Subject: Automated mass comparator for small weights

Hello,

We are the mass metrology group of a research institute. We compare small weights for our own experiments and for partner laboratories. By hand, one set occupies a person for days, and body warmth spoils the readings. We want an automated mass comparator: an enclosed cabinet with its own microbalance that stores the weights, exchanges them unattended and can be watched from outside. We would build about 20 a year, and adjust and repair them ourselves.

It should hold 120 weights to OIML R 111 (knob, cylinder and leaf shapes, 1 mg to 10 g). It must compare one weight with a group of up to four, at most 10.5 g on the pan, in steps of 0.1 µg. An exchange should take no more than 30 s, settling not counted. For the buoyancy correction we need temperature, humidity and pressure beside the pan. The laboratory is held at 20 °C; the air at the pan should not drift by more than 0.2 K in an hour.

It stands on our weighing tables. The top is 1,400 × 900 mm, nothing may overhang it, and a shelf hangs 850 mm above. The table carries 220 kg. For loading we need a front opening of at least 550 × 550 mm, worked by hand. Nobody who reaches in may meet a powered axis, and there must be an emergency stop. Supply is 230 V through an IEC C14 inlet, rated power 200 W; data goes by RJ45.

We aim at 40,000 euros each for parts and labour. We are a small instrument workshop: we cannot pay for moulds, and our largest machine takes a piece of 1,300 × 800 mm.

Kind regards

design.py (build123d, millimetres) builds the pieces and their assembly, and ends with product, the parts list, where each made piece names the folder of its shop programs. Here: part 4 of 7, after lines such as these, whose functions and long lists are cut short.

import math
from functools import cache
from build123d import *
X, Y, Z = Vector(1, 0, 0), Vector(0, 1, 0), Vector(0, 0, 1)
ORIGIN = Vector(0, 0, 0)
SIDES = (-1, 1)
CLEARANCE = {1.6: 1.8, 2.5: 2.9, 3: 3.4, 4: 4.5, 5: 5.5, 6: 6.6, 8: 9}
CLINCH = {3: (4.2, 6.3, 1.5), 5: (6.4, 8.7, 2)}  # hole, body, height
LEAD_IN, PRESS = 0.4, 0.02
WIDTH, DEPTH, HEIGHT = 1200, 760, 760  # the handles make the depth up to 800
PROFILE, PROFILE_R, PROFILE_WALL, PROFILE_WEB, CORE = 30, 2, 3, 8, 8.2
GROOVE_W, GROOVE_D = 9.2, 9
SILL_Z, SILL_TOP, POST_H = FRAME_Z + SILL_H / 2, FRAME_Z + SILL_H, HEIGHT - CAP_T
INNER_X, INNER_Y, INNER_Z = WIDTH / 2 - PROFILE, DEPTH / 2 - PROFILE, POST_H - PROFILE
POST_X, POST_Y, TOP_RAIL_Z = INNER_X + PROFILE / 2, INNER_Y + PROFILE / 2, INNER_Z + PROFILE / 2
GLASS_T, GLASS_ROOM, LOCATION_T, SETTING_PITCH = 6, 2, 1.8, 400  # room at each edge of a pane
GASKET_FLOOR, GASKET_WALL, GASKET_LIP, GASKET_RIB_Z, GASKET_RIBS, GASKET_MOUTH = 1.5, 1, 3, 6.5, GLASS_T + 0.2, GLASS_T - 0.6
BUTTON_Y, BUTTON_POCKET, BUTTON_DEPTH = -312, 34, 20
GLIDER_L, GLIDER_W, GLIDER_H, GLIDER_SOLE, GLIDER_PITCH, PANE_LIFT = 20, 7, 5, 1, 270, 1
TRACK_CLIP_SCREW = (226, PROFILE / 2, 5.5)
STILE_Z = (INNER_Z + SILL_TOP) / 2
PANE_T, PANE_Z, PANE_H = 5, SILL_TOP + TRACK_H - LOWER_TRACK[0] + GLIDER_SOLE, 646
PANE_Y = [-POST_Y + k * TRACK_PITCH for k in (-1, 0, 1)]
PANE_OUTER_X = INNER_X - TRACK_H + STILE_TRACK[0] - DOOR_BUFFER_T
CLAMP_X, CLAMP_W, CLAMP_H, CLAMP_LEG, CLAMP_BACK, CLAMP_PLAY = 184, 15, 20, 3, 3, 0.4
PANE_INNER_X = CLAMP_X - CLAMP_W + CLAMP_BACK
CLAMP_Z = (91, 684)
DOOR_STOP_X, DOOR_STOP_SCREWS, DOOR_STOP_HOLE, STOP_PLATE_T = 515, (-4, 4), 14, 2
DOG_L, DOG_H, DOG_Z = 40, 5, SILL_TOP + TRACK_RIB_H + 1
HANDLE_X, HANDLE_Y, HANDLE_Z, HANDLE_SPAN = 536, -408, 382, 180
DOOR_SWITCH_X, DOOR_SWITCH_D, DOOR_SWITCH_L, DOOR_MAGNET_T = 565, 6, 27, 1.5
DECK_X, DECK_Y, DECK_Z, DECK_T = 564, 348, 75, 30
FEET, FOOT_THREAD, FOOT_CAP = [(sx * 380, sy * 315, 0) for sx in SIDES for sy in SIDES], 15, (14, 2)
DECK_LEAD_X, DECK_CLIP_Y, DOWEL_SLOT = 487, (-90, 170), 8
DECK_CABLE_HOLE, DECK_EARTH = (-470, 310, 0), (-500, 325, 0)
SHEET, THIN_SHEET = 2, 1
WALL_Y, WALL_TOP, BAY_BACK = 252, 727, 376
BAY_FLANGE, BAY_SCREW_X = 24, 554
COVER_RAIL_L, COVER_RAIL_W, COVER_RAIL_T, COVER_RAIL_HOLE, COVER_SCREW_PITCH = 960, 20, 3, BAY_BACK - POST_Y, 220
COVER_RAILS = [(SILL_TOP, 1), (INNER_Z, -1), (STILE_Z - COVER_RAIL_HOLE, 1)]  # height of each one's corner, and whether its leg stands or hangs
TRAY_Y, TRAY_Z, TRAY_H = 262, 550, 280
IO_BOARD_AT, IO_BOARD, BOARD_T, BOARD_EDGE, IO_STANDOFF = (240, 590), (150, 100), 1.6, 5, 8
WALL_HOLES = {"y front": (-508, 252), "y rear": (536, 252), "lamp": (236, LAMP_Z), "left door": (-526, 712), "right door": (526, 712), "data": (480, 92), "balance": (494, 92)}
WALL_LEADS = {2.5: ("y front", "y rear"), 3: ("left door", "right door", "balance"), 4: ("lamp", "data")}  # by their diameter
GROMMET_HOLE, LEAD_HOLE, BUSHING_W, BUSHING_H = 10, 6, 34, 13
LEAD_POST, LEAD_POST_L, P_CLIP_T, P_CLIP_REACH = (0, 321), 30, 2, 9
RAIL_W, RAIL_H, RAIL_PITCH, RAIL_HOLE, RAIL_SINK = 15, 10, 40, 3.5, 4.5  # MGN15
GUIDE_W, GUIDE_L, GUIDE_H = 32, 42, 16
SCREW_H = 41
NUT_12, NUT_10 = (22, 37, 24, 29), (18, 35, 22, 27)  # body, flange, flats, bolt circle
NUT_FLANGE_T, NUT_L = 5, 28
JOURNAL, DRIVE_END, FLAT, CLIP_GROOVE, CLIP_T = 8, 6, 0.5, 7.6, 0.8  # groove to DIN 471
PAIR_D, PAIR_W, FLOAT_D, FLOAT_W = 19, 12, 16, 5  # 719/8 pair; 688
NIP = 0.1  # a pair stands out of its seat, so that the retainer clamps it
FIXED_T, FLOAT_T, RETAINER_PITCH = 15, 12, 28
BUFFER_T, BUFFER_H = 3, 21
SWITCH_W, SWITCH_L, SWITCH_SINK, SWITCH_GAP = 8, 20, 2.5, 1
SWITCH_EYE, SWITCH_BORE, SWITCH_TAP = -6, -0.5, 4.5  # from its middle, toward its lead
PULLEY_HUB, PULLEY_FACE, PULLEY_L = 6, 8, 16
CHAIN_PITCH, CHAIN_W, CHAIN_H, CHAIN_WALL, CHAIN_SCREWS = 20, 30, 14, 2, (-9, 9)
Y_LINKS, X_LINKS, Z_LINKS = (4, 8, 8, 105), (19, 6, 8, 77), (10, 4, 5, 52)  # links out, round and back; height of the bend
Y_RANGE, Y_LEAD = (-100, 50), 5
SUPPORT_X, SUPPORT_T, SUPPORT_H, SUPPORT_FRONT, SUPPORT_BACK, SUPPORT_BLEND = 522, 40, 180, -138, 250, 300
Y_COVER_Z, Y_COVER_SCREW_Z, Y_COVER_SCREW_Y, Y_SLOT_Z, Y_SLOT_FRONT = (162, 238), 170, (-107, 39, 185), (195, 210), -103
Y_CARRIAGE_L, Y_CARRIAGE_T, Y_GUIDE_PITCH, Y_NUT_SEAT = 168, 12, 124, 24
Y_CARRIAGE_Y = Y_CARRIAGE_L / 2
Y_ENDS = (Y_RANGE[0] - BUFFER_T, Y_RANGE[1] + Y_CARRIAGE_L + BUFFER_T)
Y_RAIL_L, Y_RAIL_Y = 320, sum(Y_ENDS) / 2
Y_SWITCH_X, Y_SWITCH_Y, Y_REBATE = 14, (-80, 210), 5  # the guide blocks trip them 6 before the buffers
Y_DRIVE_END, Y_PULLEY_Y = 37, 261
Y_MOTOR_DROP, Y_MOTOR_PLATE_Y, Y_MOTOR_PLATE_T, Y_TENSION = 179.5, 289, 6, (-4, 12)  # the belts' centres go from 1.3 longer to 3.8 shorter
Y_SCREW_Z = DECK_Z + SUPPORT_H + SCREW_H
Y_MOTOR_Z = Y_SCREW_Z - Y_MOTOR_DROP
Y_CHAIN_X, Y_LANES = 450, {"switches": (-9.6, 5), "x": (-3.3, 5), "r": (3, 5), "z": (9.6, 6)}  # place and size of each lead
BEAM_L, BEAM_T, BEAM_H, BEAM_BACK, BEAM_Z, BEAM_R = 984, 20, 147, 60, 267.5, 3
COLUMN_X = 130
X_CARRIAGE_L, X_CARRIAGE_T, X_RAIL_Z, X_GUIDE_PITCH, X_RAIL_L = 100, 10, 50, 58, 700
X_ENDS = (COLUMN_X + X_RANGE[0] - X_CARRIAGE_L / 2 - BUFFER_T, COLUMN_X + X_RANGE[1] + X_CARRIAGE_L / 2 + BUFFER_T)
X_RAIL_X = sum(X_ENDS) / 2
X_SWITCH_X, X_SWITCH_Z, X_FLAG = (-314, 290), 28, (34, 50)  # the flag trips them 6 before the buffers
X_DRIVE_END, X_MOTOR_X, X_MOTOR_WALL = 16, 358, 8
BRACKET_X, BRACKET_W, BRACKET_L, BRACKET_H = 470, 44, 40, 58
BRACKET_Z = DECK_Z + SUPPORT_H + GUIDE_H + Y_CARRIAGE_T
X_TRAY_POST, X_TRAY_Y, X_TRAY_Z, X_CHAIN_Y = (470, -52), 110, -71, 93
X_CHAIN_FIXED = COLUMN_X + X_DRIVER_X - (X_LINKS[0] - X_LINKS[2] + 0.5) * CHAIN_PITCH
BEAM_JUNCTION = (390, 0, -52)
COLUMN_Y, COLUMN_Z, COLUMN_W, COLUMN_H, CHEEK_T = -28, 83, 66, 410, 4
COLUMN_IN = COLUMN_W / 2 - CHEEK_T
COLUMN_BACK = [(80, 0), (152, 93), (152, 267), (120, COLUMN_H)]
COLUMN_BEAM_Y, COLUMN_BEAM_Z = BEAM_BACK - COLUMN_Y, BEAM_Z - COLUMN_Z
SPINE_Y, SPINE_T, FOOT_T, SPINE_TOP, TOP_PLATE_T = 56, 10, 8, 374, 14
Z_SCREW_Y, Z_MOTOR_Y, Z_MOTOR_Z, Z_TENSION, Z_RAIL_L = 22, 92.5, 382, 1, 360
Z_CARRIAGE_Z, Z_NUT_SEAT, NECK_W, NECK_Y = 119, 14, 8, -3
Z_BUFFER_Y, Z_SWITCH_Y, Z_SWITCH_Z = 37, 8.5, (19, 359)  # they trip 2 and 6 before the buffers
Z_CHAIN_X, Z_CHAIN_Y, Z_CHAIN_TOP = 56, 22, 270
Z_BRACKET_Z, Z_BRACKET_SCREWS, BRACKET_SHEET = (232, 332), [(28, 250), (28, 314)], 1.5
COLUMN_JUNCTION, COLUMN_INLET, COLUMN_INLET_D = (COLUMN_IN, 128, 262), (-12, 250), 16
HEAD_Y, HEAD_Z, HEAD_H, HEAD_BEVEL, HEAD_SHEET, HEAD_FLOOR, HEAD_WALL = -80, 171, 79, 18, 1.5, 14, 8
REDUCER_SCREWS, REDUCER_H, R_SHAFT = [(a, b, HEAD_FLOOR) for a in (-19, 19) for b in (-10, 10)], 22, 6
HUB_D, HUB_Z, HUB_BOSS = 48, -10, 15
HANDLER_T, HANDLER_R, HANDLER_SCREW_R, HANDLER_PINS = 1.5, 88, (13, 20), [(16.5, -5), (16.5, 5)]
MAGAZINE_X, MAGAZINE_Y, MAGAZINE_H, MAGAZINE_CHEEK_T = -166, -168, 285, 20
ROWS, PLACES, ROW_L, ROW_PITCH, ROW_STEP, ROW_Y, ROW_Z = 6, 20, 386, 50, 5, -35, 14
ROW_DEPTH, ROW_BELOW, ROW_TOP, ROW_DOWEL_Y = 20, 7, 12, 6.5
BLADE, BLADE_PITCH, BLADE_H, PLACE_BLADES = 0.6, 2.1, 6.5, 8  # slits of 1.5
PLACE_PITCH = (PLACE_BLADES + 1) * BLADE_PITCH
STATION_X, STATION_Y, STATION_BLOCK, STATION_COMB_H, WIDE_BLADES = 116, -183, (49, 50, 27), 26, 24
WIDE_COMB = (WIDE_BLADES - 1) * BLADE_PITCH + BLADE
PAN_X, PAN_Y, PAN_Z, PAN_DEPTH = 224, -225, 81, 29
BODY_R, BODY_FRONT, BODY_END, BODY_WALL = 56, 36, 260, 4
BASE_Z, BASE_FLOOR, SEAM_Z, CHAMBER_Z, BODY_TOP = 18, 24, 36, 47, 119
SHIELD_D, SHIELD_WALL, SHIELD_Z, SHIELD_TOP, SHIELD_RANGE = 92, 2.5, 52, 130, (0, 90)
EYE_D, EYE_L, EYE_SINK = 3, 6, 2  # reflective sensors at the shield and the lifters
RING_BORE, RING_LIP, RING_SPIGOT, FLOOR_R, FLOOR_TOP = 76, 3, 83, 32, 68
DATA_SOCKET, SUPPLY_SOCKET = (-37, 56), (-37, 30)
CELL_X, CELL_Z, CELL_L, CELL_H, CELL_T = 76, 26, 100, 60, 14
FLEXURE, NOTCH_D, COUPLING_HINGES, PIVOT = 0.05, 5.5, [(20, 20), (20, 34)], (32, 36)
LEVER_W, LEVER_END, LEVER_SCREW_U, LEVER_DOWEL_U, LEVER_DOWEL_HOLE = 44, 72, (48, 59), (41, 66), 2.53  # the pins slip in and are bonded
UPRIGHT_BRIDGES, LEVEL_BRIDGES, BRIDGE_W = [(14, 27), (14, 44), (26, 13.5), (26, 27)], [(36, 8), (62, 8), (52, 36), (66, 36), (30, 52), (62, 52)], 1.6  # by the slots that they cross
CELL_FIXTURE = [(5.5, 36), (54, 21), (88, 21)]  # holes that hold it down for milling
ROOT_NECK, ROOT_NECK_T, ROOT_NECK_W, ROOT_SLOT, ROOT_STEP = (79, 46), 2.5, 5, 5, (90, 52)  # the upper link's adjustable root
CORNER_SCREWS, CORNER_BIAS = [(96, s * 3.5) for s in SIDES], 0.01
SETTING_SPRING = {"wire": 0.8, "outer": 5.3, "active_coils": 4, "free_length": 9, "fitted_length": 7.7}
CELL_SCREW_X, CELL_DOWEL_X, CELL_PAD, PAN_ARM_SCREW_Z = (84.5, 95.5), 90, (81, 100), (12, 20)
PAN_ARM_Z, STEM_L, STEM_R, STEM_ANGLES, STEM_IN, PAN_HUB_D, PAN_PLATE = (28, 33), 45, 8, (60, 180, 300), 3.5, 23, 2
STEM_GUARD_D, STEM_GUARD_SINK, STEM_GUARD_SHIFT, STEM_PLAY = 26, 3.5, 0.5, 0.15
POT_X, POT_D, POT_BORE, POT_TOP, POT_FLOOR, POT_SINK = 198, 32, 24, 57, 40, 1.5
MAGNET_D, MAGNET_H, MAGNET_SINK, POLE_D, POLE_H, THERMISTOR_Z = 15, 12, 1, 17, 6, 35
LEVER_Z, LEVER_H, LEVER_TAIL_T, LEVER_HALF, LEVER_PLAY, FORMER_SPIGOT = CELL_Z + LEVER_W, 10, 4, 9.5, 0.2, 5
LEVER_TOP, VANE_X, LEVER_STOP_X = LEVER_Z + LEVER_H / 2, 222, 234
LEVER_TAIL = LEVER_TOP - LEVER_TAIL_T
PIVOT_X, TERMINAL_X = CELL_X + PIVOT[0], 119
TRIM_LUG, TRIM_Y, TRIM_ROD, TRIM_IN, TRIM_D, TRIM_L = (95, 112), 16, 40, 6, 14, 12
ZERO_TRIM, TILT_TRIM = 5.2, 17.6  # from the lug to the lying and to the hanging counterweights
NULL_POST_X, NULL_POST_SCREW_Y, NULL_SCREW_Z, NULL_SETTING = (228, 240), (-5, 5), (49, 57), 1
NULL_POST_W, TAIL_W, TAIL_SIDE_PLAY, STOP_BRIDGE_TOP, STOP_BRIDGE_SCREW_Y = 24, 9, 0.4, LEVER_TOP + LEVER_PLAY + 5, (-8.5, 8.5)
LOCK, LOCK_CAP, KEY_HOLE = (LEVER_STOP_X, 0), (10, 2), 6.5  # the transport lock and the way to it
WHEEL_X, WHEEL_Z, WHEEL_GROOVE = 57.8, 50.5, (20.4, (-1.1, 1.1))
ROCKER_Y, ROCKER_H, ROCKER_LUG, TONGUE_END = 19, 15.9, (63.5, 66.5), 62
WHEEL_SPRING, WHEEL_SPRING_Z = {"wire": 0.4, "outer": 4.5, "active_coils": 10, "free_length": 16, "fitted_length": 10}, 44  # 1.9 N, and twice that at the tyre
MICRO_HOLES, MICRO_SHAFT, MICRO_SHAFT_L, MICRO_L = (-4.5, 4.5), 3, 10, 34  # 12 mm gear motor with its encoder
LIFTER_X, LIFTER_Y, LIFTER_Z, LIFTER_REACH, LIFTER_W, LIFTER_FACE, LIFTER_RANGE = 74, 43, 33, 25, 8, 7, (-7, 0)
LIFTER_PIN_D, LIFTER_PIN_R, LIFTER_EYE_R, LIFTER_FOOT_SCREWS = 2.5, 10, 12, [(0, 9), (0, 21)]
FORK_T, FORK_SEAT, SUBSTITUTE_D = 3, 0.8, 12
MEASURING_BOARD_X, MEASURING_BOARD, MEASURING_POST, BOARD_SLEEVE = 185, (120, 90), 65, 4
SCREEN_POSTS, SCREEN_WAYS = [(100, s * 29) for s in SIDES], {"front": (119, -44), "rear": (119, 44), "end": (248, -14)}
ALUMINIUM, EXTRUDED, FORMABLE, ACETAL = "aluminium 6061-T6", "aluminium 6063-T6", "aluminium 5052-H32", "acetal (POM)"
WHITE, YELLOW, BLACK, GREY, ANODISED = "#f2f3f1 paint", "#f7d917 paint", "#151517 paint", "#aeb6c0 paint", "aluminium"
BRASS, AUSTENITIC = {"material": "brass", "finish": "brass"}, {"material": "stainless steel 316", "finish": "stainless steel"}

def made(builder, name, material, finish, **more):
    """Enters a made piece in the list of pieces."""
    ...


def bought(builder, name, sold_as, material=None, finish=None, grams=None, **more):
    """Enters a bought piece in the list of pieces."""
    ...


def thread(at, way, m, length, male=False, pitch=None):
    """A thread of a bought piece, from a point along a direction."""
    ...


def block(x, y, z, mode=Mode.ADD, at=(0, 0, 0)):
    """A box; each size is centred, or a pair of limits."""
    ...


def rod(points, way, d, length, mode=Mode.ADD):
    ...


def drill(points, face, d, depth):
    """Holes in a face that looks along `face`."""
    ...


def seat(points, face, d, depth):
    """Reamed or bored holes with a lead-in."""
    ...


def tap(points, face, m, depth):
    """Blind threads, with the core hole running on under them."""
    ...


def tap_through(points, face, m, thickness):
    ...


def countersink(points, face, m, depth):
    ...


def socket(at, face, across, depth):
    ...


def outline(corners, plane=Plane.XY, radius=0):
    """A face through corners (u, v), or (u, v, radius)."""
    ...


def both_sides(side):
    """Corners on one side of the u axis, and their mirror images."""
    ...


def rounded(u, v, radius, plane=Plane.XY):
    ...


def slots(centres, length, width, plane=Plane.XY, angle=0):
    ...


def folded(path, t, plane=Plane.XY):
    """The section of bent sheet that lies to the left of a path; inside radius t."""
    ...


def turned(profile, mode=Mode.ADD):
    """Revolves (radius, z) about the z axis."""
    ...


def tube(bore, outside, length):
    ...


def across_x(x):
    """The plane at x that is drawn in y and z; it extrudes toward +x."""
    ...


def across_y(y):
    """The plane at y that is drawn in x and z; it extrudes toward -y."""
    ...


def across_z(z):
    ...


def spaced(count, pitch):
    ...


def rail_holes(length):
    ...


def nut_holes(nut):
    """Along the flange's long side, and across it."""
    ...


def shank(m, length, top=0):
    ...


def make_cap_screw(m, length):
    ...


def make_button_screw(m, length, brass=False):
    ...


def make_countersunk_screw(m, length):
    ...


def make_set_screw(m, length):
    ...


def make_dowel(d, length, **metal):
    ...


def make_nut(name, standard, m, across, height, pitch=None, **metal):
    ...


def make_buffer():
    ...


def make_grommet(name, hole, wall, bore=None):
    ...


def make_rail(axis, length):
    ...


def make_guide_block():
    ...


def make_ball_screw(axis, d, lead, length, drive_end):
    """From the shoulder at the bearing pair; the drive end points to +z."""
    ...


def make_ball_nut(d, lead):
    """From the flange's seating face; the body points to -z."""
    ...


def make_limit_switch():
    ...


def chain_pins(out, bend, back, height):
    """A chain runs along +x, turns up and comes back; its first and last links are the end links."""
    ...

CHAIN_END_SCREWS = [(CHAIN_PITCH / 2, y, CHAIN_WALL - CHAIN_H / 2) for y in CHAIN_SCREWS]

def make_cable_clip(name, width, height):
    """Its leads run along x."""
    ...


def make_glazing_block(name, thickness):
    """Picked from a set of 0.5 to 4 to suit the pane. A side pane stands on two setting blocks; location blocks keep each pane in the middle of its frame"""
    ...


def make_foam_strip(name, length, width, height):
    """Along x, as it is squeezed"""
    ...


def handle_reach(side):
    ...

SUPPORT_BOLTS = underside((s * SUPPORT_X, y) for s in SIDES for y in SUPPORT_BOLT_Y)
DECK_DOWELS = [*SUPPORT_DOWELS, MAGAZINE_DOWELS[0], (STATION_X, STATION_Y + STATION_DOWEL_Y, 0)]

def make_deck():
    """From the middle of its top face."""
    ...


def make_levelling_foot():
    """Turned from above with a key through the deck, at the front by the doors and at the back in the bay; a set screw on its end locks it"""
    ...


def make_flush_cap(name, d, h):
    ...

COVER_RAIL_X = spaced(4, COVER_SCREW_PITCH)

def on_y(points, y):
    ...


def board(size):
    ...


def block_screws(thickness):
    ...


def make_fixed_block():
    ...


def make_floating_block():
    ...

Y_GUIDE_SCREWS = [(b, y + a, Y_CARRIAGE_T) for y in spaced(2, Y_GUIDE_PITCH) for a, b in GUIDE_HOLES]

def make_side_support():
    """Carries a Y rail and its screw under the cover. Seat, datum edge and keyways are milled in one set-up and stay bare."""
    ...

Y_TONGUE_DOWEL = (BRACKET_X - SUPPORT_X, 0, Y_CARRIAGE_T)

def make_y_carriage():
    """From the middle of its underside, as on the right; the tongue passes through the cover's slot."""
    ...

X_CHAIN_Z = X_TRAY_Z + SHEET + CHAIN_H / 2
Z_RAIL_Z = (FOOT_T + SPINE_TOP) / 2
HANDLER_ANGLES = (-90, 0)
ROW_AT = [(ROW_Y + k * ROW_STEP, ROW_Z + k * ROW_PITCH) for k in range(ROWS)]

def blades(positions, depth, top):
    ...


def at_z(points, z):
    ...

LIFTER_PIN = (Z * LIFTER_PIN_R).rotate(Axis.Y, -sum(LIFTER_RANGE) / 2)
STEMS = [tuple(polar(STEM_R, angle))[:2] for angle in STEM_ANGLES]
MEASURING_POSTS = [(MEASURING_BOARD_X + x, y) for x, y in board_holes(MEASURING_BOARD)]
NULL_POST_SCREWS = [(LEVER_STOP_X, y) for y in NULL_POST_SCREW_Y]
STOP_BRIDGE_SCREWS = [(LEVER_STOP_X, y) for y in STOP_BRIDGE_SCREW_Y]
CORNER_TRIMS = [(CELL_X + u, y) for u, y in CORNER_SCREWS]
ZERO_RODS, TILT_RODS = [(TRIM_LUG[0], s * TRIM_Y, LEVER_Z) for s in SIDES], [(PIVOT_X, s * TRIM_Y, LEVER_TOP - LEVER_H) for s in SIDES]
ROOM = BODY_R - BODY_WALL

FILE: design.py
@cache
def make_pan():
    """From its top; 49 x 29. It sits on the ends of three stems, which set its height and keep its blades in line with the handlers' fingers."""
    low = PAN_ARM_Z[0] + STEM_L - STEM_IN - PAN_Z
    with BuildPart() as pan:
        block(WIDE_COMB, PAN_DEPTH, (-BLADE_H - PAN_PLATE, -BLADE_H))
        blades(spaced(WIDE_BLADES, BLADE_PITCH), PAN_DEPTH, 0)
        rod([(0, 0, low)], Z, PAN_HUB_D, -BLADE_H - PAN_PLATE - low)
        drill(at_z(STEMS, low), -Z, 3.1, STEM_IN)
    return made(pan, "Pan", "titanium grade 2", "stainless steel")


@cache
def make_cell():
    """One block with the load post, two parallel links, the coupling and the lever; from its front lower corner. Bridges across the slots keep it rigid
    until both arms are screwed on; then they are milled away, which leaves the round bites.
    The upper link's root stands on a neck, and its hinge is milled a hundredth low. Two screws press on the root's tail through springs and trim the corner load:
    together they lift the hinge, 4 microns a turn, for a weight that stands off along the cell; against each other they tilt it, for one that stands off across it"""
    t, link, gap, notch = CELL_T, 6, 4, (NOTCH_D + FLEXURE) / 2
    face, top, end = across_y(t / 2), CELL_H - link, LEVER_END + gap
    clear = [((12, 80), (link, link + gap)), ((12, 80), (top - gap, top)),  # along the links
             ((12, 16), (16, top)), ((24, 28), (link, 38)), ((LEVER_END, end), (34, top)), ((36, end), (34, 38)),  # round the coupling and the lever, right through into those
             ((ROOT_STEP[0], CELL_L + gap), (ROOT_STEP[1], CELL_H + gap))]  # over the root's tail
    hinges = [(16, link / 2), (end, link / 2), (16, CELL_H - link / 2), (end, CELL_H - link / 2 - CORNER_BIAS)]
    uprights = [(u + s * (notch + 1), w) for u, w in (*COUPLING_HINGES, PIVOT) for s in SIDES]
    neck_u, neck_w = ROOT_NECK
    with BuildPart() as cell:
        block((0, CELL_L), t, (0, CELL_H))
        for u, w in clear:
            extrude(rounded(u, w, 1.9, face), t, mode=Mode.SUBTRACT)
        drill([(u, t / 2, w + s * notch) for u, w in hinges for s in SIDES], Y, NOTCH_D, t)
        extrude(slots(uprights, NOTCH_D + 2, NOTCH_D, face), t, mode=Mode.SUBTRACT)
        drill(on_y(UPRIGHT_BRIDGES + LEVEL_BRIDGES, t / 2), Y, NOTCH_D, t)
        drill([(neck_u - (ROOT_NECK_T + ROOT_SLOT) / 2, t / 2, neck_w)], Y, ROOT_SLOT, t)
        extrude(slots([(CELL_L, neck_w)], 2 * (CELL_L - neck_u) - ROOT_NECK_T, ROOT_SLOT, face), t, mode=Mode.SUBTRACT)
        for s in SIDES:
            block(ROOT_NECK_T + ROOT_SLOT, (s * ROOT_NECK_W / 2, s * t / 2), ROOT_SLOT, Mode.SUBTRACT, at=(neck_u, 0, neck_w))
        drill(at_z(CORNER_SCREWS, ROOT_STEP[1]), Z, CLEARANCE[3], ROOT_STEP[1] - neck_w)
        tap(at_z(CORNER_SCREWS, neck_w - ROOT_SLOT / 2), Z, 3, 11)
        drill(on_y(CELL_FIXTURE, t / 2), Y, CLEARANCE[4], t)
        tap_through([(u, t / 2, LEVER_W) for u in LEVER_SCREW_U], Y, 3, t)
        seat([(u, t / 2, LEVER_W) for u in LEVER_DOWEL_U], Y, LEVER_DOWEL_HOLE, t)
        tap([(x, 0, 0) for x in CELL_SCREW_X], -Z, 3, 9)
        seat([(CELL_DOWEL_X, 0, 0)], -Z, 2.5, 4)
        tap([(0, 0, z) for z in PAN_ARM_SCREW_Z], -X, 3, 7)
    return made(cell, "Cell", "aluminium 7075-T6", ANODISED)


@cache
def make_pan_arm():
    """Reaches from the load post under the chamber, and carries two tongues for the substitution weights"""
    (low, top), head, tip, tongue = PAN_ARM_Z, PAN_HUB_D / 2, LIFTER_Y - LIFTER_REACH + SUBSTITUTE_D / 2, 2 * LIFTER_X - CELL_X
    side = [(-head, head, 9), (8, head, 3), (16, 5, 7), (tongue, 5, 3), (tongue, tip), (CELL_X, tip)]
    with BuildPart() as arm:
        extrude(outline(both_sides(side), across_z(low)), top - low)
        block((CELL_X - 5, CELL_X), 10, (top, CELL_Z + PAN_ARM_SCREW_Z[1] + 5))
        seat(at_z(STEMS, top), Z, 3 - PRESS, top - low)
        countersink([(CELL_X - 5, 0, CELL_Z + z) for z in PAN_ARM_SCREW_Z], -X, 3, 5)
    return made(arm, "Pan arm", ALUMINIUM, ANODISED)


@cache
def make_lever_arm():
    """A fork, dowelled and bolted to both sides of the lever. Its lugs carry the counterweights, its tail the coil and the null sensor's vane"""
    (front, lug), grip, free, back = TRIM_LUG, CELL_T / 2 + 0.02, CELL_X + LEVER_END - 2, CELL_X + CELL_L + 3
    outer = [(front, TRIM_Y + 4), (lug, TRIM_Y + 4), (lug, LEVER_HALF, 3.5), (back + 4, LEVER_HALF, 3), (back + 4, TAIL_W / 2, 1.9), (LEVER_STOP_X + TAIL_W / 2, TAIL_W / 2, 3)]
    inner = [(front, grip), (free - 3, grip), (free, grip + 0.5, 4), (back, grip + 0.5, 3.5)]
    with BuildPart() as arm:
        extrude(outline(both_sides(outer), across_z(LEVER_TOP)), -LEVER_H)
        extrude(outline(both_sides(inner), across_z(LEVER_TOP)), -LEVER_H, mode=Mode.SUBTRACT)
        block((back + 4, LEVER_STOP_X + 5), 2 * LEVER_HALF, (LEVER_TOP - LEVER_H, LEVER_TAIL), Mode.SUBTRACT)
        block(8, 1.5, (LEVER_TOP - LEVER_H, LEVER_TAIL), at=(VANE_X, 0, 0))
        drill([(VANE_X, 1, LEVER_TAIL - 3.5)], Y, 1, 2)  # lets the light through
        drill([(CELL_X + u, LEVER_HALF, LEVER_Z) for u in LEVER_SCREW_U], Y, CLEARANCE[3], 2 * LEVER_HALF)
        seat([(CELL_X + u, LEVER_HALF, LEVER_Z) for u in LEVER_DOWEL_U], Y, LEVER_DOWEL_HOLE, 2 * LEVER_HALF)
        tap(ZERO_RODS, -X, 4, TRIM_IN + 1.2)
        tap_through(TILT_RODS, -Z, 4, LEVER_H)
        seat([(POT_X, 0, LEVER_TAIL)], -Z, FORMER_SPIGOT, LEVER_TAIL_T)
    return made(arm, "Lever arm", ALUMINIUM, ANODISED)


@cache
def make_trim_rod():
    with BuildPart() as part:
        shank(4, TRIM_ROD)
    return bought(part, "Trim rod", f"ROD M4x{TRIM_ROD}", finish="stainless steel")


def make_trim_nut():
    return make_nut("Trim nut", "ISO4035 M4", 4, 7, 2, **BRASS)


@cache
def make_counterweight():
    """Two lie ahead of the pivot, and are screwed along their rods until the coil carries nothing at 8.75 g, the middle of the electrical range.
    Two hang under the pivot, and are set until the lever's centre of gravity lies at its height, so that tilting the balance leaves the reading as it is.
    One nut locks each weight on its rod, and another the rod in its lug, which a second spanner holds meanwhile"""
    with BuildPart() as weight:
        tube(4, TRIM_D, TRIM_L)
    return made(weight, "Counterweight", "brass C360", "brass")


@cache
def make_coil_terminal():
    with BuildPart() as part:
        block(6, 2, (0, 2))
    return bought(part, "Coil terminal", "ceramic solder terminal, two poles", "ceramic", "white plastic", 0.1)


@cache
def make_magnet_pot():
    """Closes the magnet's field round the coil; the recess in its floor centres the magnet"""
    h, floor = POT_TOP - BASE_FLOOR, POT_FLOOR - BASE_FLOOR
    with BuildPart() as pot:
        rod([(0, 0, h)], -Z, POT_D - 0.04, h + POT_SINK)
        drill([(0, 0, h)], Z, POT_BORE, h - floor)
        drill([(0, 0, floor)], Z, MAGNET_D + 0.1, MAGNET_SINK)
        drill([(0, POT_D / 2, THERMISTOR_Z - BASE_FLOOR)], Y, 3.1, 10)
        tap([(0, 0, -POT_SINK)], -Z, 4, 9)
    return made(pot, "Magnet pot", "free-cutting steel 11SMnPb30", "nickel")


@cache
def make_thermistor():
    with BuildPart() as part:
        rod([ORIGIN], Z, 3, 10)
    return bought(part, "Thermistor", "NTC probe 3 x 10, 10 kilohms, 5 V 0.05 mA", "stainless steel", "stainless steel", 0.4)


@cache
def make_magnet():
    with BuildPart() as magnet:
        rod([ORIGIN], Z, MAGNET_D, MAGNET_H)
    return bought(magnet, "Magnet", f"samarium-cobalt magnet {MAGNET_D} x {MAGNET_H}, temperature-compensated, 10 ppm/K", "steel", "nickel")


@cache
def make_pole_plate():
    with BuildPart() as pole:
        rod([ORIGIN], Z, POLE_D, POLE_H)
        drill([ORIGIN], -Z, MAGNET_D + 0.1, MAGNET_SINK)  # centres it on the magnet
    return made(pole, "Pole plate", "free-cutting steel 11SMnPb30", "nickel")


POLE_Z = POT_FLOOR + MAGNET_H - 2 * MAGNET_SINK
COIL_Z, COIL_H = POLE_Z - 1, 8


@cache
def make_coil_former():
    """Hangs the coil into the magnet's gap, centred by its spigot in the lever arm"""
    shoulder, top, spigot = LEVER_TAIL - COIL_Z, LEVER_TOP - 0.3 - COIL_Z, FORMER_SPIGOT / 2 - 0.01
    with BuildPart() as former:
        turned([(9, 0), (10, 0), (10, COIL_H), (11, COIL_H), (11, COIL_H + 2.5), (4, COIL_H + 2.5), (4, shoulder), (spigot, shoulder), (spigot, top), (0, top), (0, COIL_H + 1.5), (9, COIL_H + 1.5)])
        tap([(0, 0, top)], Z, 3, 8)
    return made(former, "Coil former", ALUMINIUM, ANODISED)


@cache
def make_coil():
    with BuildPart() as coil:
        turned([(10.03, 0), (11.3, 0), (11.3, COIL_H), (10.03, COIL_H)])
    return bought(coil, "Coil", "self-bonded air coil 20 x 8, 120 ohms, 0.3 mA", "copper", "copper")


@cache
def make_null_sensor():
    """Looks through the hole in the lever's vane"""
    face, top = NULL_POST_X[0], LEVER_TAIL - 1.5
    holes = [(face, 0, z) for z in NULL_SCREW_Z]
    with BuildPart() as sensor:
        block((2 * VANE_X - face, face), 12, (NULL_SCREW_Z[0] - 4, top))
        block((2 * VANE_X - face, face), 3.5, (top - 6.5, top), Mode.SUBTRACT)
        drill(holes, X, 3, 6)
    return bought(sensor, "Null sensor", "slotted optical sensor with split photodiode, aluminium case, 5 V 3 mA", "aluminium", BLACK, 7, threads=[thread(p, -X, 3, 6) for p in holes])


@cache
def make_null_post():
    """The null sensor is set up or down in its slot. The lever's tail plays between its top and the stop bridge"""
    top = LEVER_TAIL - LEVER_PLAY
    with BuildPart() as post:
        block(NULL_POST_X, NULL_POST_W, (BASE_FLOOR, top))
        extrude(slots([(0, sum(NULL_SCREW_Z) / 2)], NULL_SCREW_Z[1] - NULL_SCREW_Z[0] + 2 * NULL_SETTING + 3.6, 3.6, across_x(NULL_POST_X[0]), 90), NULL_POST_X[1] - NULL_POST_X[0], mode=Mode.SUBTRACT)
        tap(at_z(NULL_POST_SCREWS, BASE_FLOOR), -Z, 3, 9.5)
        tap(at_z(STOP_BRIDGE_SCREWS, top), Z, 3, 8)
    return made(post, "Null post", ALUMINIUM, ANODISED)


@cache
def make_stop_bridge():
    """The lever's fixed upper and side stop. The screw in its middle is the transport lock: a good two turns down, it clamps the tail on the null post.
    A key reaches it through housing, board and screen, and a spring under its head keeps it where it is left"""
    low = LEVER_TAIL - LEVER_PLAY
    with BuildPart() as bridge:
        block(NULL_POST_X, NULL_POST_W, (low, STOP_BRIDGE_TOP))
        block(NULL_POST_X, TAIL_W + 2 * TAIL_SIDE_PLAY, (low, LEVER_TOP + LEVER_PLAY), Mode.SUBTRACT)
        drill(at_z(STOP_BRIDGE_SCREWS, low), -Z, CLEARANCE[3], STOP_BRIDGE_TOP - low)
        tap_through([(*LOCK, low)], -Z, 3, STOP_BRIDGE_TOP - low)
    return made(bridge, "Stop bridge", ALUMINIUM, ANODISED)


@cache
def make_position_sensor():
    with BuildPart() as sensor:
        rod([ORIGIN], Z, EYE_D, EYE_L)
    return bought(sensor, "Position sensor", f"reflective optical sensor {EYE_D} x {EYE_L}, 5 V 2 mA", "PC", "black plastic", 0.2)


MICRO_MOTOR = "gear motor 12 mm, 300:1, 45 rpm, 6 V 0.2 A, 0.1 Nm, with two-channel encoder"


@cache
def make_micro_motor():
    holes = [(x, 0, 0) for x in MICRO_HOLES]
    with BuildPart() as motor:
        block(12, 10, (-MICRO_L, 0))
        rod([ORIGIN], Z, 4, 0.7)
        drill([(0, 0, 1)], Z, MICRO_SHAFT + 0.06, 8)
        drill(holes, Z, 1.6, 2.5)
    return bought(motor, "Micro motor", MICRO_MOTOR, "steel", "brass", 9, threads=[thread(p, -Z, 1.6, 2.5) for p in holes])


@cache
def make_micro_shaft():
    with BuildPart() as shaft:
        rod([(0, 0, -6.9)], Z, MICRO_SHAFT, 6.9 + MICRO_SHAFT_L)
        block(MICRO_SHAFT, (MICRO_SHAFT / 2 - FLAT, MICRO_SHAFT), (2, MICRO_SHAFT_L), Mode.SUBTRACT)
    return bought(shaft, "Micro shaft", MICRO_MOTOR, "steel", "steel", 1)


@cache
def make_door_motor_plate():
    """A rocker that carries the shield's motor; a spring at its lug presses the tyre on the ring; from the motor's face"""
    lug, low = [x - WHEEL_X for x in ROCKER_LUG], WHEEL_SPRING_Z - CHAMBER_Z - ROCKER_H
    plan = [(-5, -ROCKER_Y), (5, -ROCKER_Y), (5, 8, 5), (lug[1], ROCKER_Y - 4), (lug[1], ROCKER_Y + 4), (-5, ROCKER_Y + 4, 2)]
    with BuildPart() as plate:
        extrude(outline(plan), -BRACKET_SHEET)
        rod([(0, -ROCKER_Y, 0)], -Z, 10, ROCKER_H)
        block(lug, 8, (low - 3, 0), at=(0, ROCKER_Y, 0))
        seat([(0, -ROCKER_Y, 0)], Z, 4, ROCKER_H)
        drill([ORIGIN], Z, 4.2, BRACKET_SHEET)
        drill([(0, y, 0) for y in MICRO_HOLES], Z, CLEARANCE[1.6], BRACKET_SHEET)
        drill([(lug[1], ROCKER_Y, low)], X, 3.6, lug[1] - lug[0])
    return made(plate, "Door motor plate", ALUMINIUM, ANODISED)


@cache
def make_shoulder_screw():
    length = ROCKER_H + 0.1
    with BuildPart() as screw:
        shank(3, 5.5)
        turned([(0, 0), (1.98, 0), (1.98, length), (3.5, length), (3.5, length + 3), (0, length + 3)])
        socket((0, 0, length + 3), Z, 2, 2)
    return bought(screw, "Shoulder screw", "shoulder screw 4 x 16, M3", "stainless steel", "stainless steel", threads=[thread(ORIGIN, -Z, 3, 5.5, True)])


@cache
def make_spring(name, wire, outer, fitted_length, **winding):
    with BuildPart() as spring:
        tube(outer - 2 * wire, outer, fitted_length)
    return made(spring, name, "stainless steel 304", "stainless steel")


@cache
def make_friction_wheel():
    """From its tyre's middle plane"""
    d, (low, high) = WHEEL_GROOVE
    with BuildPart() as wheel:
        turned([(0, -2), (11, -2), (11, low), (d / 2, low), (d / 2, high), (11, high), (11, 2), (5, 2), (5, 8), (0, 8)])
        seat([(0, 0, 8)], Z, MICRO_SHAFT, 10)
        tap_through([(5, 0, 5)], X, 3, 5)
    return made(wheel, "Friction wheel", "brass C360", "brass")


@cache
def make_tyre():
    with BuildPart() as tyre:
        Torus(11, 1)
    return bought(tyre, "Tyre", "ORING 20x2")


@cache
def make_lifter_bracket():
    """From the foot of the motor's face; the sides of its top hole stop the lifter's pin"""
    axis, stroke = LIFTER_Z - BASE_FLOOR, round(2 * abs(LIFTER_PIN.X), 1)
    with BuildPart() as bracket:
        extrude(folded([(-1, axis + LIFTER_PIN_R + 4), (-1, 0), (27, 0)], THIN_SHEET, across_x(-7.5)), 15)
        drill([(0, 0, axis)], Y, 4.2, THIN_SHEET)
        drill([(0, 0, axis + LIFTER_PIN_R)], Y, LIFTER_PIN_D + stroke, THIN_SHEET)
        drill([(x, 0, axis) for x in MICRO_HOLES], Y, CLEARANCE[1.6], THIN_SHEET)
        drill(at_z(LIFTER_FOOT_SCREWS, THIN_SHEET), Z, CLINCH[3][0], THIN_SHEET)
    return made(bracket, "Lifter bracket", FORMABLE, ANODISED)


@cache
def make_lifter():
    """A fork that lowers a substitution weight on to the pan arm's tongue; its cup stays round the weight, 1 clear of it; from its axis"""
    tip, cup, half = -LIFTER_REACH - 8, -LIFTER_REACH + 8, LIFTER_W / 2
    side = [(-5, half), (cup + 5, half, 5.5), (cup, 8), (tip, 8)]
    with BuildPart() as lifter:
        block((-5, 5), LIFTER_W, (-4, LIFTER_PIN_R + 3))
        extrude(outline(both_sides(side)), FORK_T / 2, both=True)
        block((tip, cup), 16, (FORK_T / 2, 5))
        extrude(slots([(tip, 0)], 36, 6), 5, both=True, mode=Mode.SUBTRACT)
        drill([(-LIFTER_REACH, 0, 5)], Z, SUBSTITUTE_D + 2, 5 - FORK_T / 2)
        drill([(-LIFTER_REACH, 0, 5)], Z, SUBSTITUTE_D + 0.4, 5 - FORK_SEAT)
        seat([(0, half, 0)], Y, MICRO_SHAFT, LIFTER_W)
        seat([LIFTER_PIN + Y * half], Y, LIFTER_PIN_D - PRESS, LIFTER_W)
        tap_through([(5, 0, 0)], X, 3, 5)
    return made(lifter, "Lifter", ALUMINIUM, ANODISED)

@cache
def make_substitution_weight():
    with BuildPart() as weight:
        rod([ORIGIN], Z, SUBSTITUTE_D, 3.9)
    return made(weight, "Substitution weight", "stainless steel 316", "chrome")  # 3.5 g


@cache
def make_heat_screen():
    """Shuts the cell's room off from the board above it, and leads the board's heat to the base"""
    front = SHIELD_D / 2 + 5.5
    with BuildPart() as screen:
        extrude(rounded((front, BODY_END - BODY_WALL - 0.5), 2 * ROOM - 1, 12), THIN_SHEET)
        extrude(rounded((front - 2, WHEEL_X + 7), 14, 1), THIN_SHEET, mode=Mode.SUBTRACT)  # for the shield's motor
        drill(at_z(MEASURING_POSTS + SCREEN_POSTS, 0), -Z, CLEARANCE[3], THIN_SHEET)
        drill(at_z(SCREEN_WAYS.values(), 0), -Z, GROMMET_HOLE, THIN_SHEET)
        drill([(*LOCK, 0)], -Z, KEY_HOLE, THIN_SHEET)
        extrude(slots([(CORNER_TRIMS[0][0], 0)], math.dist(*CORNER_TRIMS) + KEY_HOLE, KEY_HOLE, angle=90), THIN_SHEET, mode=Mode.SUBTRACT)
    return made(screen, "Heat screen", FORMABLE, ANODISED)


@cache
def make_board_sleeve():
    with BuildPart() as sleeve:
        tube(3.2, 6, BOARD_SLEEVE)
    return bought(sleeve, "Board sleeve", f"spacer sleeve 3.2 x 6 x {BOARD_SLEEVE}", "brass", "nickel")


@cache
def make_measuring_board():
    """Holds the lever at null by a PID loop that drives the coil both ways, over 2.6 g each side. A 32-bit converter reads the current at a foil shunt,
    0.9 V a gram, so that 0.1 microgram is 38 counts. Its reference has a noise of 0.25 ppm from peak to peak, 0.07 microgram rms at the ends of the range;
    the temperatures of reference and magnet are read, and their drift is taken off. The board also drives the three small motors.
    A key passes through it to the transport lock and the corner-load screws"""
    with BuildPart() as part:
        board(MEASURING_BOARD)
        drill([(x - MEASURING_BOARD_X, y, 0) for x, y in (LOCK, *CORNER_TRIMS)], -Z, 3.2, BOARD_T)
    return made(part, "Measuring board", "FR4", "green plastic")


# ---------------------------------------------------------------- assembly

COPIES, BODIES, JOINS, STEPS = {}, {"frame": []}, [], {}


def facing(point, z, y=None, x=None):
    """A place whose z axis looks along z, clocked by its x or y axis."""
    return Location(Plane(point, x_dir=y.cross(z) if y else x, z_dir=z))


def each(frames, points, z=Z, **clock):
    return [frame * facing(p, z, **clock) for frame in (frames if isinstance(frames, list) else [frames]) for p in points]


def put(stages, piece, places, way=Z, travel=None, body="frame", join=None, **how):
    """Places copies of a piece, and notes their bodies, their joins and their step in the order of assembly.

    way is where each copy comes from, in its own axes; stages and body may be lists that the copies share in turn;
    join is (kind, end of a name), toward the nearest copy of such a piece; along=True goes in with the step before."""
    box, copies, opened = piece.bounding_box(), COPIES.setdefault(piece.label, {}), {}
    along = how.pop("along", False)
    for k, place in enumerate(places):
        stage, owner = (v if isinstance(v, str) else v[k * len(v) // len(places)] for v in (stages, body))
        name, corners = f"{piece.label}-{len(copies) + 1}", [(place * Pos(p)).position for p in (box.min, box.max)]
        middle = (corners[0] + corners[1]) / 2
        if join:
            others = {copy: box for label in COPIES if label.endswith(join[1]) for copy, box in COPIES[label].items()}
            JOINS.append([name, min(others, key=lambda copy: gap(middle, others[copy])), join[0]])
        copies[name] = corners
        BODIES.setdefault(owner, []).append(name)
        comes = [round(v, 4) + 0.0 for v in (place * Pos(way)).position - place.position]
        steps = STEPS.setdefault(stage, [])
        if along:
            next(s for s in reversed(steps) if s.get("from") == comes)["put"].append(name)
        elif (stage, *comes) in opened:
            opened[stage, *comes]["put"].append(name)
        else:
            opened[stage, *comes] = {"put": [name], **(how or {"from": comes, "travel": travel or round(abs(box.size.dot(way)) + 10)})}
            steps.append(opened[stage, *comes])
    return [place * piece for place in places]


def gap(point, corners):
    return math.hypot(*(max(min(a, b) - p, p - max(a, b), 0) for p, a, b in zip(point, *corners)))


def group(stage, way, travel, steps=None):
    """Built aside, then brought in as one."""
    return [{"group": stage, "steps": steps or STEPS[stage]}, {"put": ["@" + stage], "from": list(way), "travel": travel}]


def lead(d, *runs, finish="black rubber"):
    """A cable through corners that are bent to three diameters; each run is a body and its corners."""
    corners = [(run[0], Vector(p)) for run in runs for p in run[1:]]
    corners = corners[:1] + [b for a, b in zip(corners, corners[1:]) if a[1] != b[1]]
    ways = [b[1] - a[1] for a, b in zip(corners, corners[1:])]
    through = [[*corners[0], ways[0].normalized()]]
    for k, ((body, p), a, b) in enumerate(zip(corners[1:], ways, ways[1:])):
        room = min(a.length * (0.49 if k else 0.98), b.length * (0.49 if k < len(ways) - 2 else 0.98))
        back = min(3.2 * d * math.tan(math.radians(a.get_angle(b)) / 2), room)
        through += [[body, p - a.normalized() * back, a.normalized()], [body, p + b.normalized() * back, b.normalized()]] if back > 0.1 else [[body, p, b.normalized()]]
    through.append([*corners[-1], ways[-1].normalized()])
    return {"d": d, "finish": finish, "through": [[body, [round(v, 2) for v in p], [round(v, 3) for v in way]] for body, p, way in through]}


def within(frame, *points):
    return [(frame * Pos(p)).position for p in points]


def chain_ends(frame, links, turned_over=False):
    return [frame * Rot(180 * turned_over, 0, 0), frame * facing(chain_pins(*links)[-2], -Z, x=-X)]


if __name__ == "__main__":
    WORLD, DECK, BEAM = Location(), Pos(0, 0, DECK_Z), Pos(0, BEAM_BACK, BEAM_Z)
    COLUMN, HEAD_AT = Pos(COLUMN_X, COLUMN_Y, COLUMN_Z), Pos(COLUMN_X, HEAD_Y, HEAD_Z)
    MAGAZINE, STATION, BALANCE = (Pos(x, y, DECK_Z) for x, y in ((MAGAZINE_X, MAGAZINE_Y), (STATION_X, STATION_Y), (PAN_X, PAN_Y)))
    TURNED = Rot(0, 0, 180)

    # Y axis
    SUPPORTS = [Pos(s * SUPPORT_X, 0, DECK_Z) for s in SIDES]
    Y_RAILS = each(SUPPORTS, [(0, Y_RAIL_Y, SUPPORT_H)], x=Y)
    Y_CARRIAGES = [f * Pos(0, Y_CARRIAGE_Y, SUPPORT_H + GUIDE_H) * turn for f, turn in zip(SUPPORTS, (TURNED, WORLD))]
    Y_NUTS = each(Y_CARRIAGES, [(0, -Y_NUT_SEAT / 2, SCREW_H - GUIDE_H)], -Y, x=X)
    Y_FLOATING, Y_FIXED = (each(SUPPORTS, [(0, y, SUPPORT_H + SCREW_H)], Y * s, y=Z) for s, y in zip(SIDES, Y_ENDS))
    Y_SWITCHES = [f * facing((Y_SWITCH_X, y, SUPPORT_H - Y_REBATE), Z, x=Y) for f, y in zip(SUPPORTS, Y_SWITCH_Y)]
    Y_SCREWS = ["left screw", "right screw"]
    Y_MOTOR = facing((0, Y_MOTOR_PLATE_Y + Y_MOTOR_PLATE_T, Y_MOTOR_Z), -Y, x=X)
    Y_PULLEYS = [facing((-SUPPORT_X, Y_PULLEY_Y + PULLEY_L, Y_SCREW_Z), -Y, x=Z), facing((SUPPORT_X, Y_PULLEY_Y + PULLEY_FACE + 1 - PULLEY_HUB, Y_SCREW_Z), Y, x=Z)]
    Y_MOTOR_PULLEY = facing((0, Y_PULLEY_Y + PULLEY_L + PULLEY_FACE + 1, Y_MOTOR_Z), -Y, x=X)
    Y_BELTS = [facing((0, Y_PULLEY_Y + 1 + PULLEY_FACE / 2 + k * (PULLEY_FACE + 1), Y_MOTOR_Z), Y, x=Vector(s * SUPPORT_X, 0, Y_MOTOR_DROP)) for k, s in enumerate(SIDES)]
    Y_CHAIN = facing((Y_CHAIN_X, BEAM_BACK, BEAM_Z - BEAM_H / 2 - CHAIN_H / 2), -Z, x=-Y)
    Y_CHAIN_ENDS = chain_ends(Y_CHAIN, Y_LINKS)

    # X axis
    X_RAILS = each(BEAM, [(X_RAIL_X, 0, s * X_RAIL_Z) for s in SIDES], Y, x=X)
    X_CARRIAGE = BEAM * Pos(COLUMN_X, GUIDE_H, 0)
    X_NUT = X_CARRIAGE * facing((COLUMN_IN, SCREW_H - GUIDE_H, 0), X, x=Z)
    X_FLOATING, X_FIXED = (BEAM * facing((x, SCREW_H, 0), X * s, y=Y) for s, x in zip(SIDES, X_ENDS))
    X_MOTOR = BEAM * facing((X_MOTOR_X, SCREW_H, 0), -X, y=-Z)
    X_SWITCHES = each(BEAM, [(x, 0, X_SWITCH_Z) for x in X_SWITCH_X], Y, x=X)
    BRACKETS = [Pos(s * BRACKET_X, BEAM_BACK, BRACKET_Z) for s in SIDES]
    X_CHAIN = BEAM * Pos(X_CHAIN_FIXED, X_CHAIN_Y, X_CHAIN_Z)
    X_DRIVER = COLUMN * Pos(0, COLUMN_BACK[1][0], COLUMN_BEAM_Z)
    X_CHAIN_ENDS = chain_ends(X_CHAIN, X_LINKS)
    JUNCTIONS = [BEAM * facing(BEAM_JUNCTION, Y, x=X), COLUMN * facing(COLUMN_JUNCTION, -X, x=Z)]

    # Z axis
    Z_RAIL = COLUMN * facing((0, SPINE_Y, Z_RAIL_Z), -Y, x=Z)
    Z_CARRIAGE = COLUMN * Pos(0, 0, Z_CARRIAGE_Z)
    Z_NUT = Z_CARRIAGE * Pos(0, Z_SCREW_Y, Z_NUT_SEAT / 2)
    Z_TOP = SPINE_TOP + TOP_PLATE_T
    Z_FIXED = COLUMN * Pos(0, Z_SCREW_Y, Z_TOP - FIXED_T)
    Z_MOTOR = COLUMN * facing((0, Z_MOTOR_Y, Z_MOTOR_Z), Z, x=Y)
    Z_PULLEYS = [COLUMN * facing((0, y, Z_TOP + NIP + 5), Z, x=Y * s) for s, y in zip(SIDES, (Z_SCREW_Y, Z_MOTOR_Y))]
    Z_SWITCHES = [COLUMN * facing((SHEET - COLUMN_W / 2, Z_SWITCH_Y, z), X, x=Z * -s) for s, z in zip(SIDES, Z_SWITCH_Z)]
    Z_CHAIN = COLUMN * facing((Z_CHAIN_X, Z_CHAIN_Y, Z_CHAIN_TOP), -Y, x=-Z)
    Z_CHAIN_ENDS = chain_ends(Z_CHAIN, Z_LINKS, True)
    REDUCER_AT, R_MOTOR = HEAD_AT * Pos(0, 0, HEAD_FLOOR), HEAD_AT * facing((0, 0, HEAD_FLOOR + REDUCER_H), -Z, y=X)
    HANDLER_AT = [HEAD_AT * Pos(0, 0, HUB_Z) * Rot(0, 0, angle) for angle in HANDLER_ANGLES]

    # the four screws: left, right, X, Z; their lock nuts, all set screws, the trim rods and the home switch are fitted with thread locker
    FIXED, SHOULDER = [*Y_FIXED, X_FIXED, Z_FIXED], Pos(0, 0, FIXED_T - PAIR_W + NIP)
    FIXED_STAGES, FIXED_BODIES, SCREW_BODIES = ["y axis", "y axis", "x axis", "z axis"], ["frame", "frame", "beam", "column"], [*Y_SCREWS, "x screw", "z screw"]
    FLOAT_SEAT = 4
    Y_SCREW_L, X_SCREW_L = (b - a + SHOULDER.position.Z + FLOAT_SEAT for a, b in (Y_ENDS, X_ENDS))

    # cabinet
    POSTS = {(sx, sy): Pos(sx * POST_X, sy * POST_Y) * (TURNED if sy > 0 else WORLD) for sx in SIDES for sy in SIDES}
    POST_STAGES = ["left front post", "left side", "right front post", "right side"]
    SIDE_STAGES, SIDE_CLOSED, DOORS = ["left side", "right side"], ["left side closed", "right side closed"], ["left door", "middle door", "right door"]
    SIDE_AT = [Pos(s * POST_X, 0) * Rot(0, 0, s * 90) for s in SIDES]
    LONG_AT = [Pos(0, -POST_Y), Pos(0, POST_Y) * TURNED]
    TRACKS = [Pos(0, -POST_Y, SILL_TOP), facing((0, -POST_Y, INNER_Z), -Z, x=X)]
    STILES = [facing((s * INNER_X, -POST_Y, STILE_Z), X * -s, y=Y) for s in SIDES]
    DOOR_SWITCHES = [facing((s * DOOR_SWITCH_X, -INNER_Y, STILE_Z), Y) for s in SIDES]
    PANES = [Pos(0, PANE_Y[0]) * TURNED, Pos(0, PANE_Y[2])]
    DOOR_STOPS = [f * Pos(DOOR_STOP_X + CLAMP_W / 2, -PANE_T / 2, CLAMP_Z[1]) for f in PANES]
    STOP_BUTTON, RESET_BUTTON = (facing((s * WIDTH / 2, BUTTON_Y, SILL_Z), X * s, y=Z) for s in SIDES)
    DOGS = [facing((s * x, PANE_Y[k] + out * PANE_T / 2, DOG_Z + DOG_H / 2), Y * out, x=X) for s in SIDES
            for x, k, out in ((DOOR_STOP_X - CLAMP_BACK + DOG_L / 2, 1 + s, -s), (CLAMP_X + CLAMP_W - CLAMP_BACK - DOG_L / 2, 1, s))[::-s]]
    TRACK_CLIP = TRACKS[1] * facing(Vector(TRACK_CLIP_SCREW) - Y * PROFILE, -Y, y=-Z)
    TIES = [Pos(s * INNER_X, 0, DECK_Z) * turn for s, turn in zip(SIDES, (TURNED, WORLD))]
    CLAMP_EDGES = [(0, CLAMP_W - CLAMP_X, -1), (1, -CLAMP_W - CLAMP_X, 1), (1, CLAMP_W + CLAMP_X, -1), (2, CLAMP_X - CLAMP_W, 1)]
    CLAMPS = [facing((x, PANE_Y[k], z), Z * s, x=X * s) for k, x, s in CLAMP_EDGES for z in CLAMP_Z]
    CLAMP_DOORS = [DOORS[k] for k, _, _ in CLAMP_EDGES]
    gliders = lambda z, way: each(WORLD, [(k * (PANE_INNER_X + PANE_OUTER_X) / 2 + x, PANE_Y[1 + k], z) for k in (-1, 0, 1) for x in spaced(2, GLIDER_PITCH)], way, x=X)
    HANDLES = [[Pos(s * HANDLE_X, HANDLE_Y, HANDLE_Z) * Rot(0, turn, 0) * Pos(0, 0, -HANDLE_SPAN / 2) for turn in (0, 180)] for s in SIDES]
    on_handles = lambda y: [f * facing((0, handle_reach(s) + y, 0), Y) for s, pair in zip(SIDES, HANDLES) for f in pair]
    TRAY_FACE, BAY_FRONT, BAY_SIDES = TRAY_Y + SHEET, WALL_Y + SHEET, ["left channel", "right channel"]
    FRAME_EARTH = Vector(DECK_EARTH[0], POST_Y, SILL_TOP)
    LOCATION_BLOCK, GASKET_BED = make_glazing_block("Location block", LOCATION_T), PROFILE / 2 - GROOVE_D + GASKET_FLOOR
    ROOF_BLOCKS = [(x, GASKET_BED, TOP_RAIL_Z) for x in spaced(2, SETTING_PITCH)]
    LEAD_CLIP = facing((LEAD_POST[0], BAY_FRONT + LEAD_POST_L, LEAD_POST[1]), Y, y=-X)
    WALL_SEALS = [(BAY_FLANGE - INNER_X, Y_CHAIN_X - BUSHING_W / 2 - 2), (Y_CHAIN_X + BUSHING_W / 2 + 2, INNER_X - BAY_FLANGE)]
    wall_seal = lambda name, a, b: (make_foam_strip(name, b - a, 6, 6), [Pos((a + b) / 2, BAY_FRONT + 3, DECK_Z)])
    wall_grommets = lambda d: (make_grommet(f"Grommet {d}", LEAD_HOLE, SHEET, d), each(WORLD, on_y([WALL_HOLES[name] for name in WALL_LEADS[d]], WALL_Y), Y))
    COVER_RAIL_AT, COVER_RAIL_STAGES = [facing((0, BAY_BACK, z), Z * way, y=-Y) for z, way in COVER_RAILS], ["lower cover rail", "upper cover rail", "cover rib"]
    on_cover_rails = lambda rails, y, way: each(rails, [(x, y, COVER_RAIL_HOLE) for x in COVER_RAIL_X], way)
    on_tray = lambda *units: each(WORLD, [(x, TRAY_FACE, z) for x, z, *_ in units], Y, y=Z)

    # magazine and comparator
    ROW_PLACES = [MAGAZINE * Pos(0, y, z) for y, z in ROW_AT]
    on_places = lambda places: [ROW_PLACES["FEDCBA".index(p[0])] * Pos(spaced(PLACES, PLACE_PITCH)[int(p[1:]) - 1], 0, ROW_TOP) for p in places.split()]
    on_fork = lambda angle, *spots: [HEAD_AT * Rot(0, 0, angle) * Pos(HANDLER_R + a, b, HUB_Z) for a, b in spots]
    ROCKER = BALANCE * Pos(WHEEL_X, 0, CHAMBER_Z + ROCKER_H)
    DOOR_MOTOR, SPRING_SEAT = ROCKER * facing(ORIGIN, -Z, y=X), BALANCE * facing((ROCKER_LUG[1], ROCKER_Y, WHEEL_SPRING_Z), X)
    SPRING_END = SPRING_SEAT * Pos(0, 0, WHEEL_SPRING["fitted_length"])
    LIFTER_MOTORS = each(BALANCE, [(LIFTER_X + LIFTER_FACE, s * LIFTER_Y, LIFTER_Z) for s in SIDES], -X, y=Z)
    LIFTERS, LIFTER_AT = ["front lifter", "rear lifter"], [BALANCE * facing((LIFTER_X, s * LIFTER_Y, LIFTER_Z), Z, x=Y * s) for s in SIDES]
    LEVER_TERMINAL, FIXED_TERMINAL = Vector(TERMINAL_X, LEVER_HALF - 1, LEVER_TOP - LEVER_H), Vector(TERMINAL_X, CELL_T / 2, CELL_Z + PIVOT[1] - 9)
    SUBSTITUTES, SUBSTITUTE_DROP = ["front weight", "rear weight"], round(PAN_ARM_Z[1] - LIFTER_Z - FORK_SEAT, 1)
    TRIMS, TRIM_AT = ["front trim", "rear trim", "front tilt trim", "rear tilt trim"], each(BALANCE, ZERO_RODS, -X) + each(BALANCE, TILT_RODS, -Z)
    COUNTERWEIGHTS = each(TRIM_AT[:2], [(0, 0, ZERO_TRIM)]) + each(TRIM_AT[2:], [(0, 0, TILT_TRIM)])
    SETTING_SEATS = each(BALANCE, [*at_z(CORNER_TRIMS, CELL_Z + ROOT_STEP[1]), (*LOCK, STOP_BRIDGE_TOP)])
    SETTING_HEADS = each(SETTING_SEATS, [(0, 0, SETTING_SPRING["fitted_length"])])
    STEM_GUARD = BALANCE * Pos(0, 0, FLOOR_TOP - STEM_GUARD_SINK)
    CELL, WHEEL = BALANCE * Pos(CELL_X, 0, CELL_Z), BALANCE * Pos(WHEEL_X, 0, WHEEL_Z)
    SOCKETS = each(BALANCE, [(BODY_END, *SUPPLY_SOCKET), (BODY_END, *DATA_SOCKET)], X)
    SCREEN_Z = BASE_FLOOR + MEASURING_POST
    BOARD_Z = SCREEN_Z + THIN_SHEET + BOARD_SLEEVE

    cap, button, flush, grub = make_cap_screw, make_button_screw, make_countersunk_screw, make_set_screw
    rail_screws = lambda rails, length: each(rails, [(x, 0, RAIL_H - RAIL_SINK) for x in rail_holes(length)])
    nut_screws = lambda nuts, nut: each(nuts, [(a, b, NUT_FLANGE_T) for a, b in nut_holes(nut)])
    sunk = lambda points, way, depth: [Vector(p) - way * depth for p in points]
    chain_nuts = lambda link, sheet: each(link, sunk(CHAIN_END_SCREWS, Z, CHAIN_WALL + sheet), -Z)
    cover_screws = lambda out: [f * facing((out * s * (SUPPORT_T / 2 + SHEET), y, Y_COVER_SCREW_Z), X * out * s) for s, f in zip(SIDES, SUPPORTS) for y in Y_COVER_SCREW_Y]
    pulley_screws = lambda pulleys, bore: each(pulleys, [(bore / 2 - FLAT + 5, 0, PULLEY_HUB / 2)], X)

    assembly = Compound(children=[
        # deck
        *put("deck", make_deck(), [DECK]),  # Deck
        *put("feet", make_levelling_foot(), [Pos(x, y) for x, y, _ in FEET], -Z, 40),  # Levelling foot
        *put("feet", grub(12, 12), each(DECK, sunk(FEET, Z, DECK_T - FOOT_THREAD - 12))),  # Set screw M12x12
        *put("feet", make_flush_cap("Foot cap", *FOOT_CAP), each(DECK, FEET), join=("press", "Deck")),  # Foot cap
        *put("on deck", make_foam_strip("Deck seal", 2 * DECK_X - 4, 10, INNER_Y - DECK_Y), [facing((0, -DECK_Y, SILL_TOP - 8), -Y, x=X)], join=("glue", "Deck")),  # Deck seal
        *put("on deck", make_cable_clip("Loom clip", 20, 6.2), each(DECK, [(DECK_LEAD_X, y, 0) for y in DECK_CLIP_Y], x=Y), join=("glue", "Deck")),  # Loom clip
        *put("on deck", make_dowel(5, 16), each(DECK, sunk(DECK_DOWELS, Z, 7.5)), join=("press", "Deck")),  # Dowel 5x16
        *put("on deck", make_side_support(), SUPPORTS, travel=30),  # Side support
        *put("on deck", cap(8, 35), each(DECK, sunk(SUPPORT_BOLTS, -Z, 9), -Z)),  # Cap screw M8x35
        # Y axis
        *put("y axis", make_limit_switch(), Y_SWITCHES),  # Limit switch
        *put("y axis", cap(2.5, 10), each(Y_SWITCHES, [(SWITCH_BORE, 0, SWITCH_W - SWITCH_SINK)])),  # Cap screw M2.5x10
        *put("y axis", make_rail("Y", Y_RAIL_L), Y_RAILS),  # Y rail
        *put("y axis", cap(3, 12), rail_screws(Y_RAILS, Y_RAIL_L)),  # Cap screw M3x12
        *put("y axis", make_guide_block(), each(SUPPORTS, [(0, Y_CARRIAGE_Y + y, SUPPORT_H) for y in spaced(2, Y_GUIDE_PITCH)], x=Y), X, Y_RAIL_L, "beam"),  # Guide block
        *put("y axis", make_y_carriage(), Y_CARRIAGES, body="beam"),  # Y carriage
        *put("y axis", cap(3, 10), each(Y_CARRIAGES, sunk(Y_GUIDE_SCREWS, Z, 5.5)), body="beam"),  # Cap screw M3x10
        *put("y axis", make_dowel(4, 10), each(Y_CARRIAGES, sunk([Y_TONGUE_DOWEL], Z, 4.7)), body="beam", join=("press", "Y carriage")),  # Dowel 4x10
        *put("y axis", make_ball_nut(12, Y_LEAD), Y_NUTS, travel=400, body="beam"),  # Ball nut 12
        *put("y axis", make_ball_screw("Y", 12, Y_LEAD, Y_SCREW_L, Y_DRIVE_END), [Y_FIXED[0] * SHOULDER * Rot(0, 0, 90)], Z, body=Y_SCREWS[0], along=True),  # Y screw
        *put("y axis", make_ball_screw("Y", 12, Y_LEAD, Y_SCREW_L, Y_DRIVE_END), [Y_FIXED[1] * SHOULDER * Rot(0, 0, 90)], -Z, body=Y_SCREWS[1], along=True),  # Y screw
        *put("y axis", cap(3, 10), nut_screws(Y_NUTS, NUT_12), body="beam"),  # Cap screw M3x10
        *put("y axis", make_floating_block(), Y_FLOATING, travel=40),  # Floating block
        *put("y axis", make_fixed_block(), Y_FIXED, travel=70),  # Fixed block
        *put("y axis", cap(4, 16), each(Y_FLOATING, block_screws(FLOAT_T), Y) + each(Y_FIXED, block_screws(FIXED_T), Y), travel=22),  # Cap screw M4x16
        *put("y axis", make_buffer(), each(Y_FLOATING + Y_FIXED, [(0, BUFFER_H - SCREW_H, 0)]), -Z, join=("glue", " block")),  # Buffer
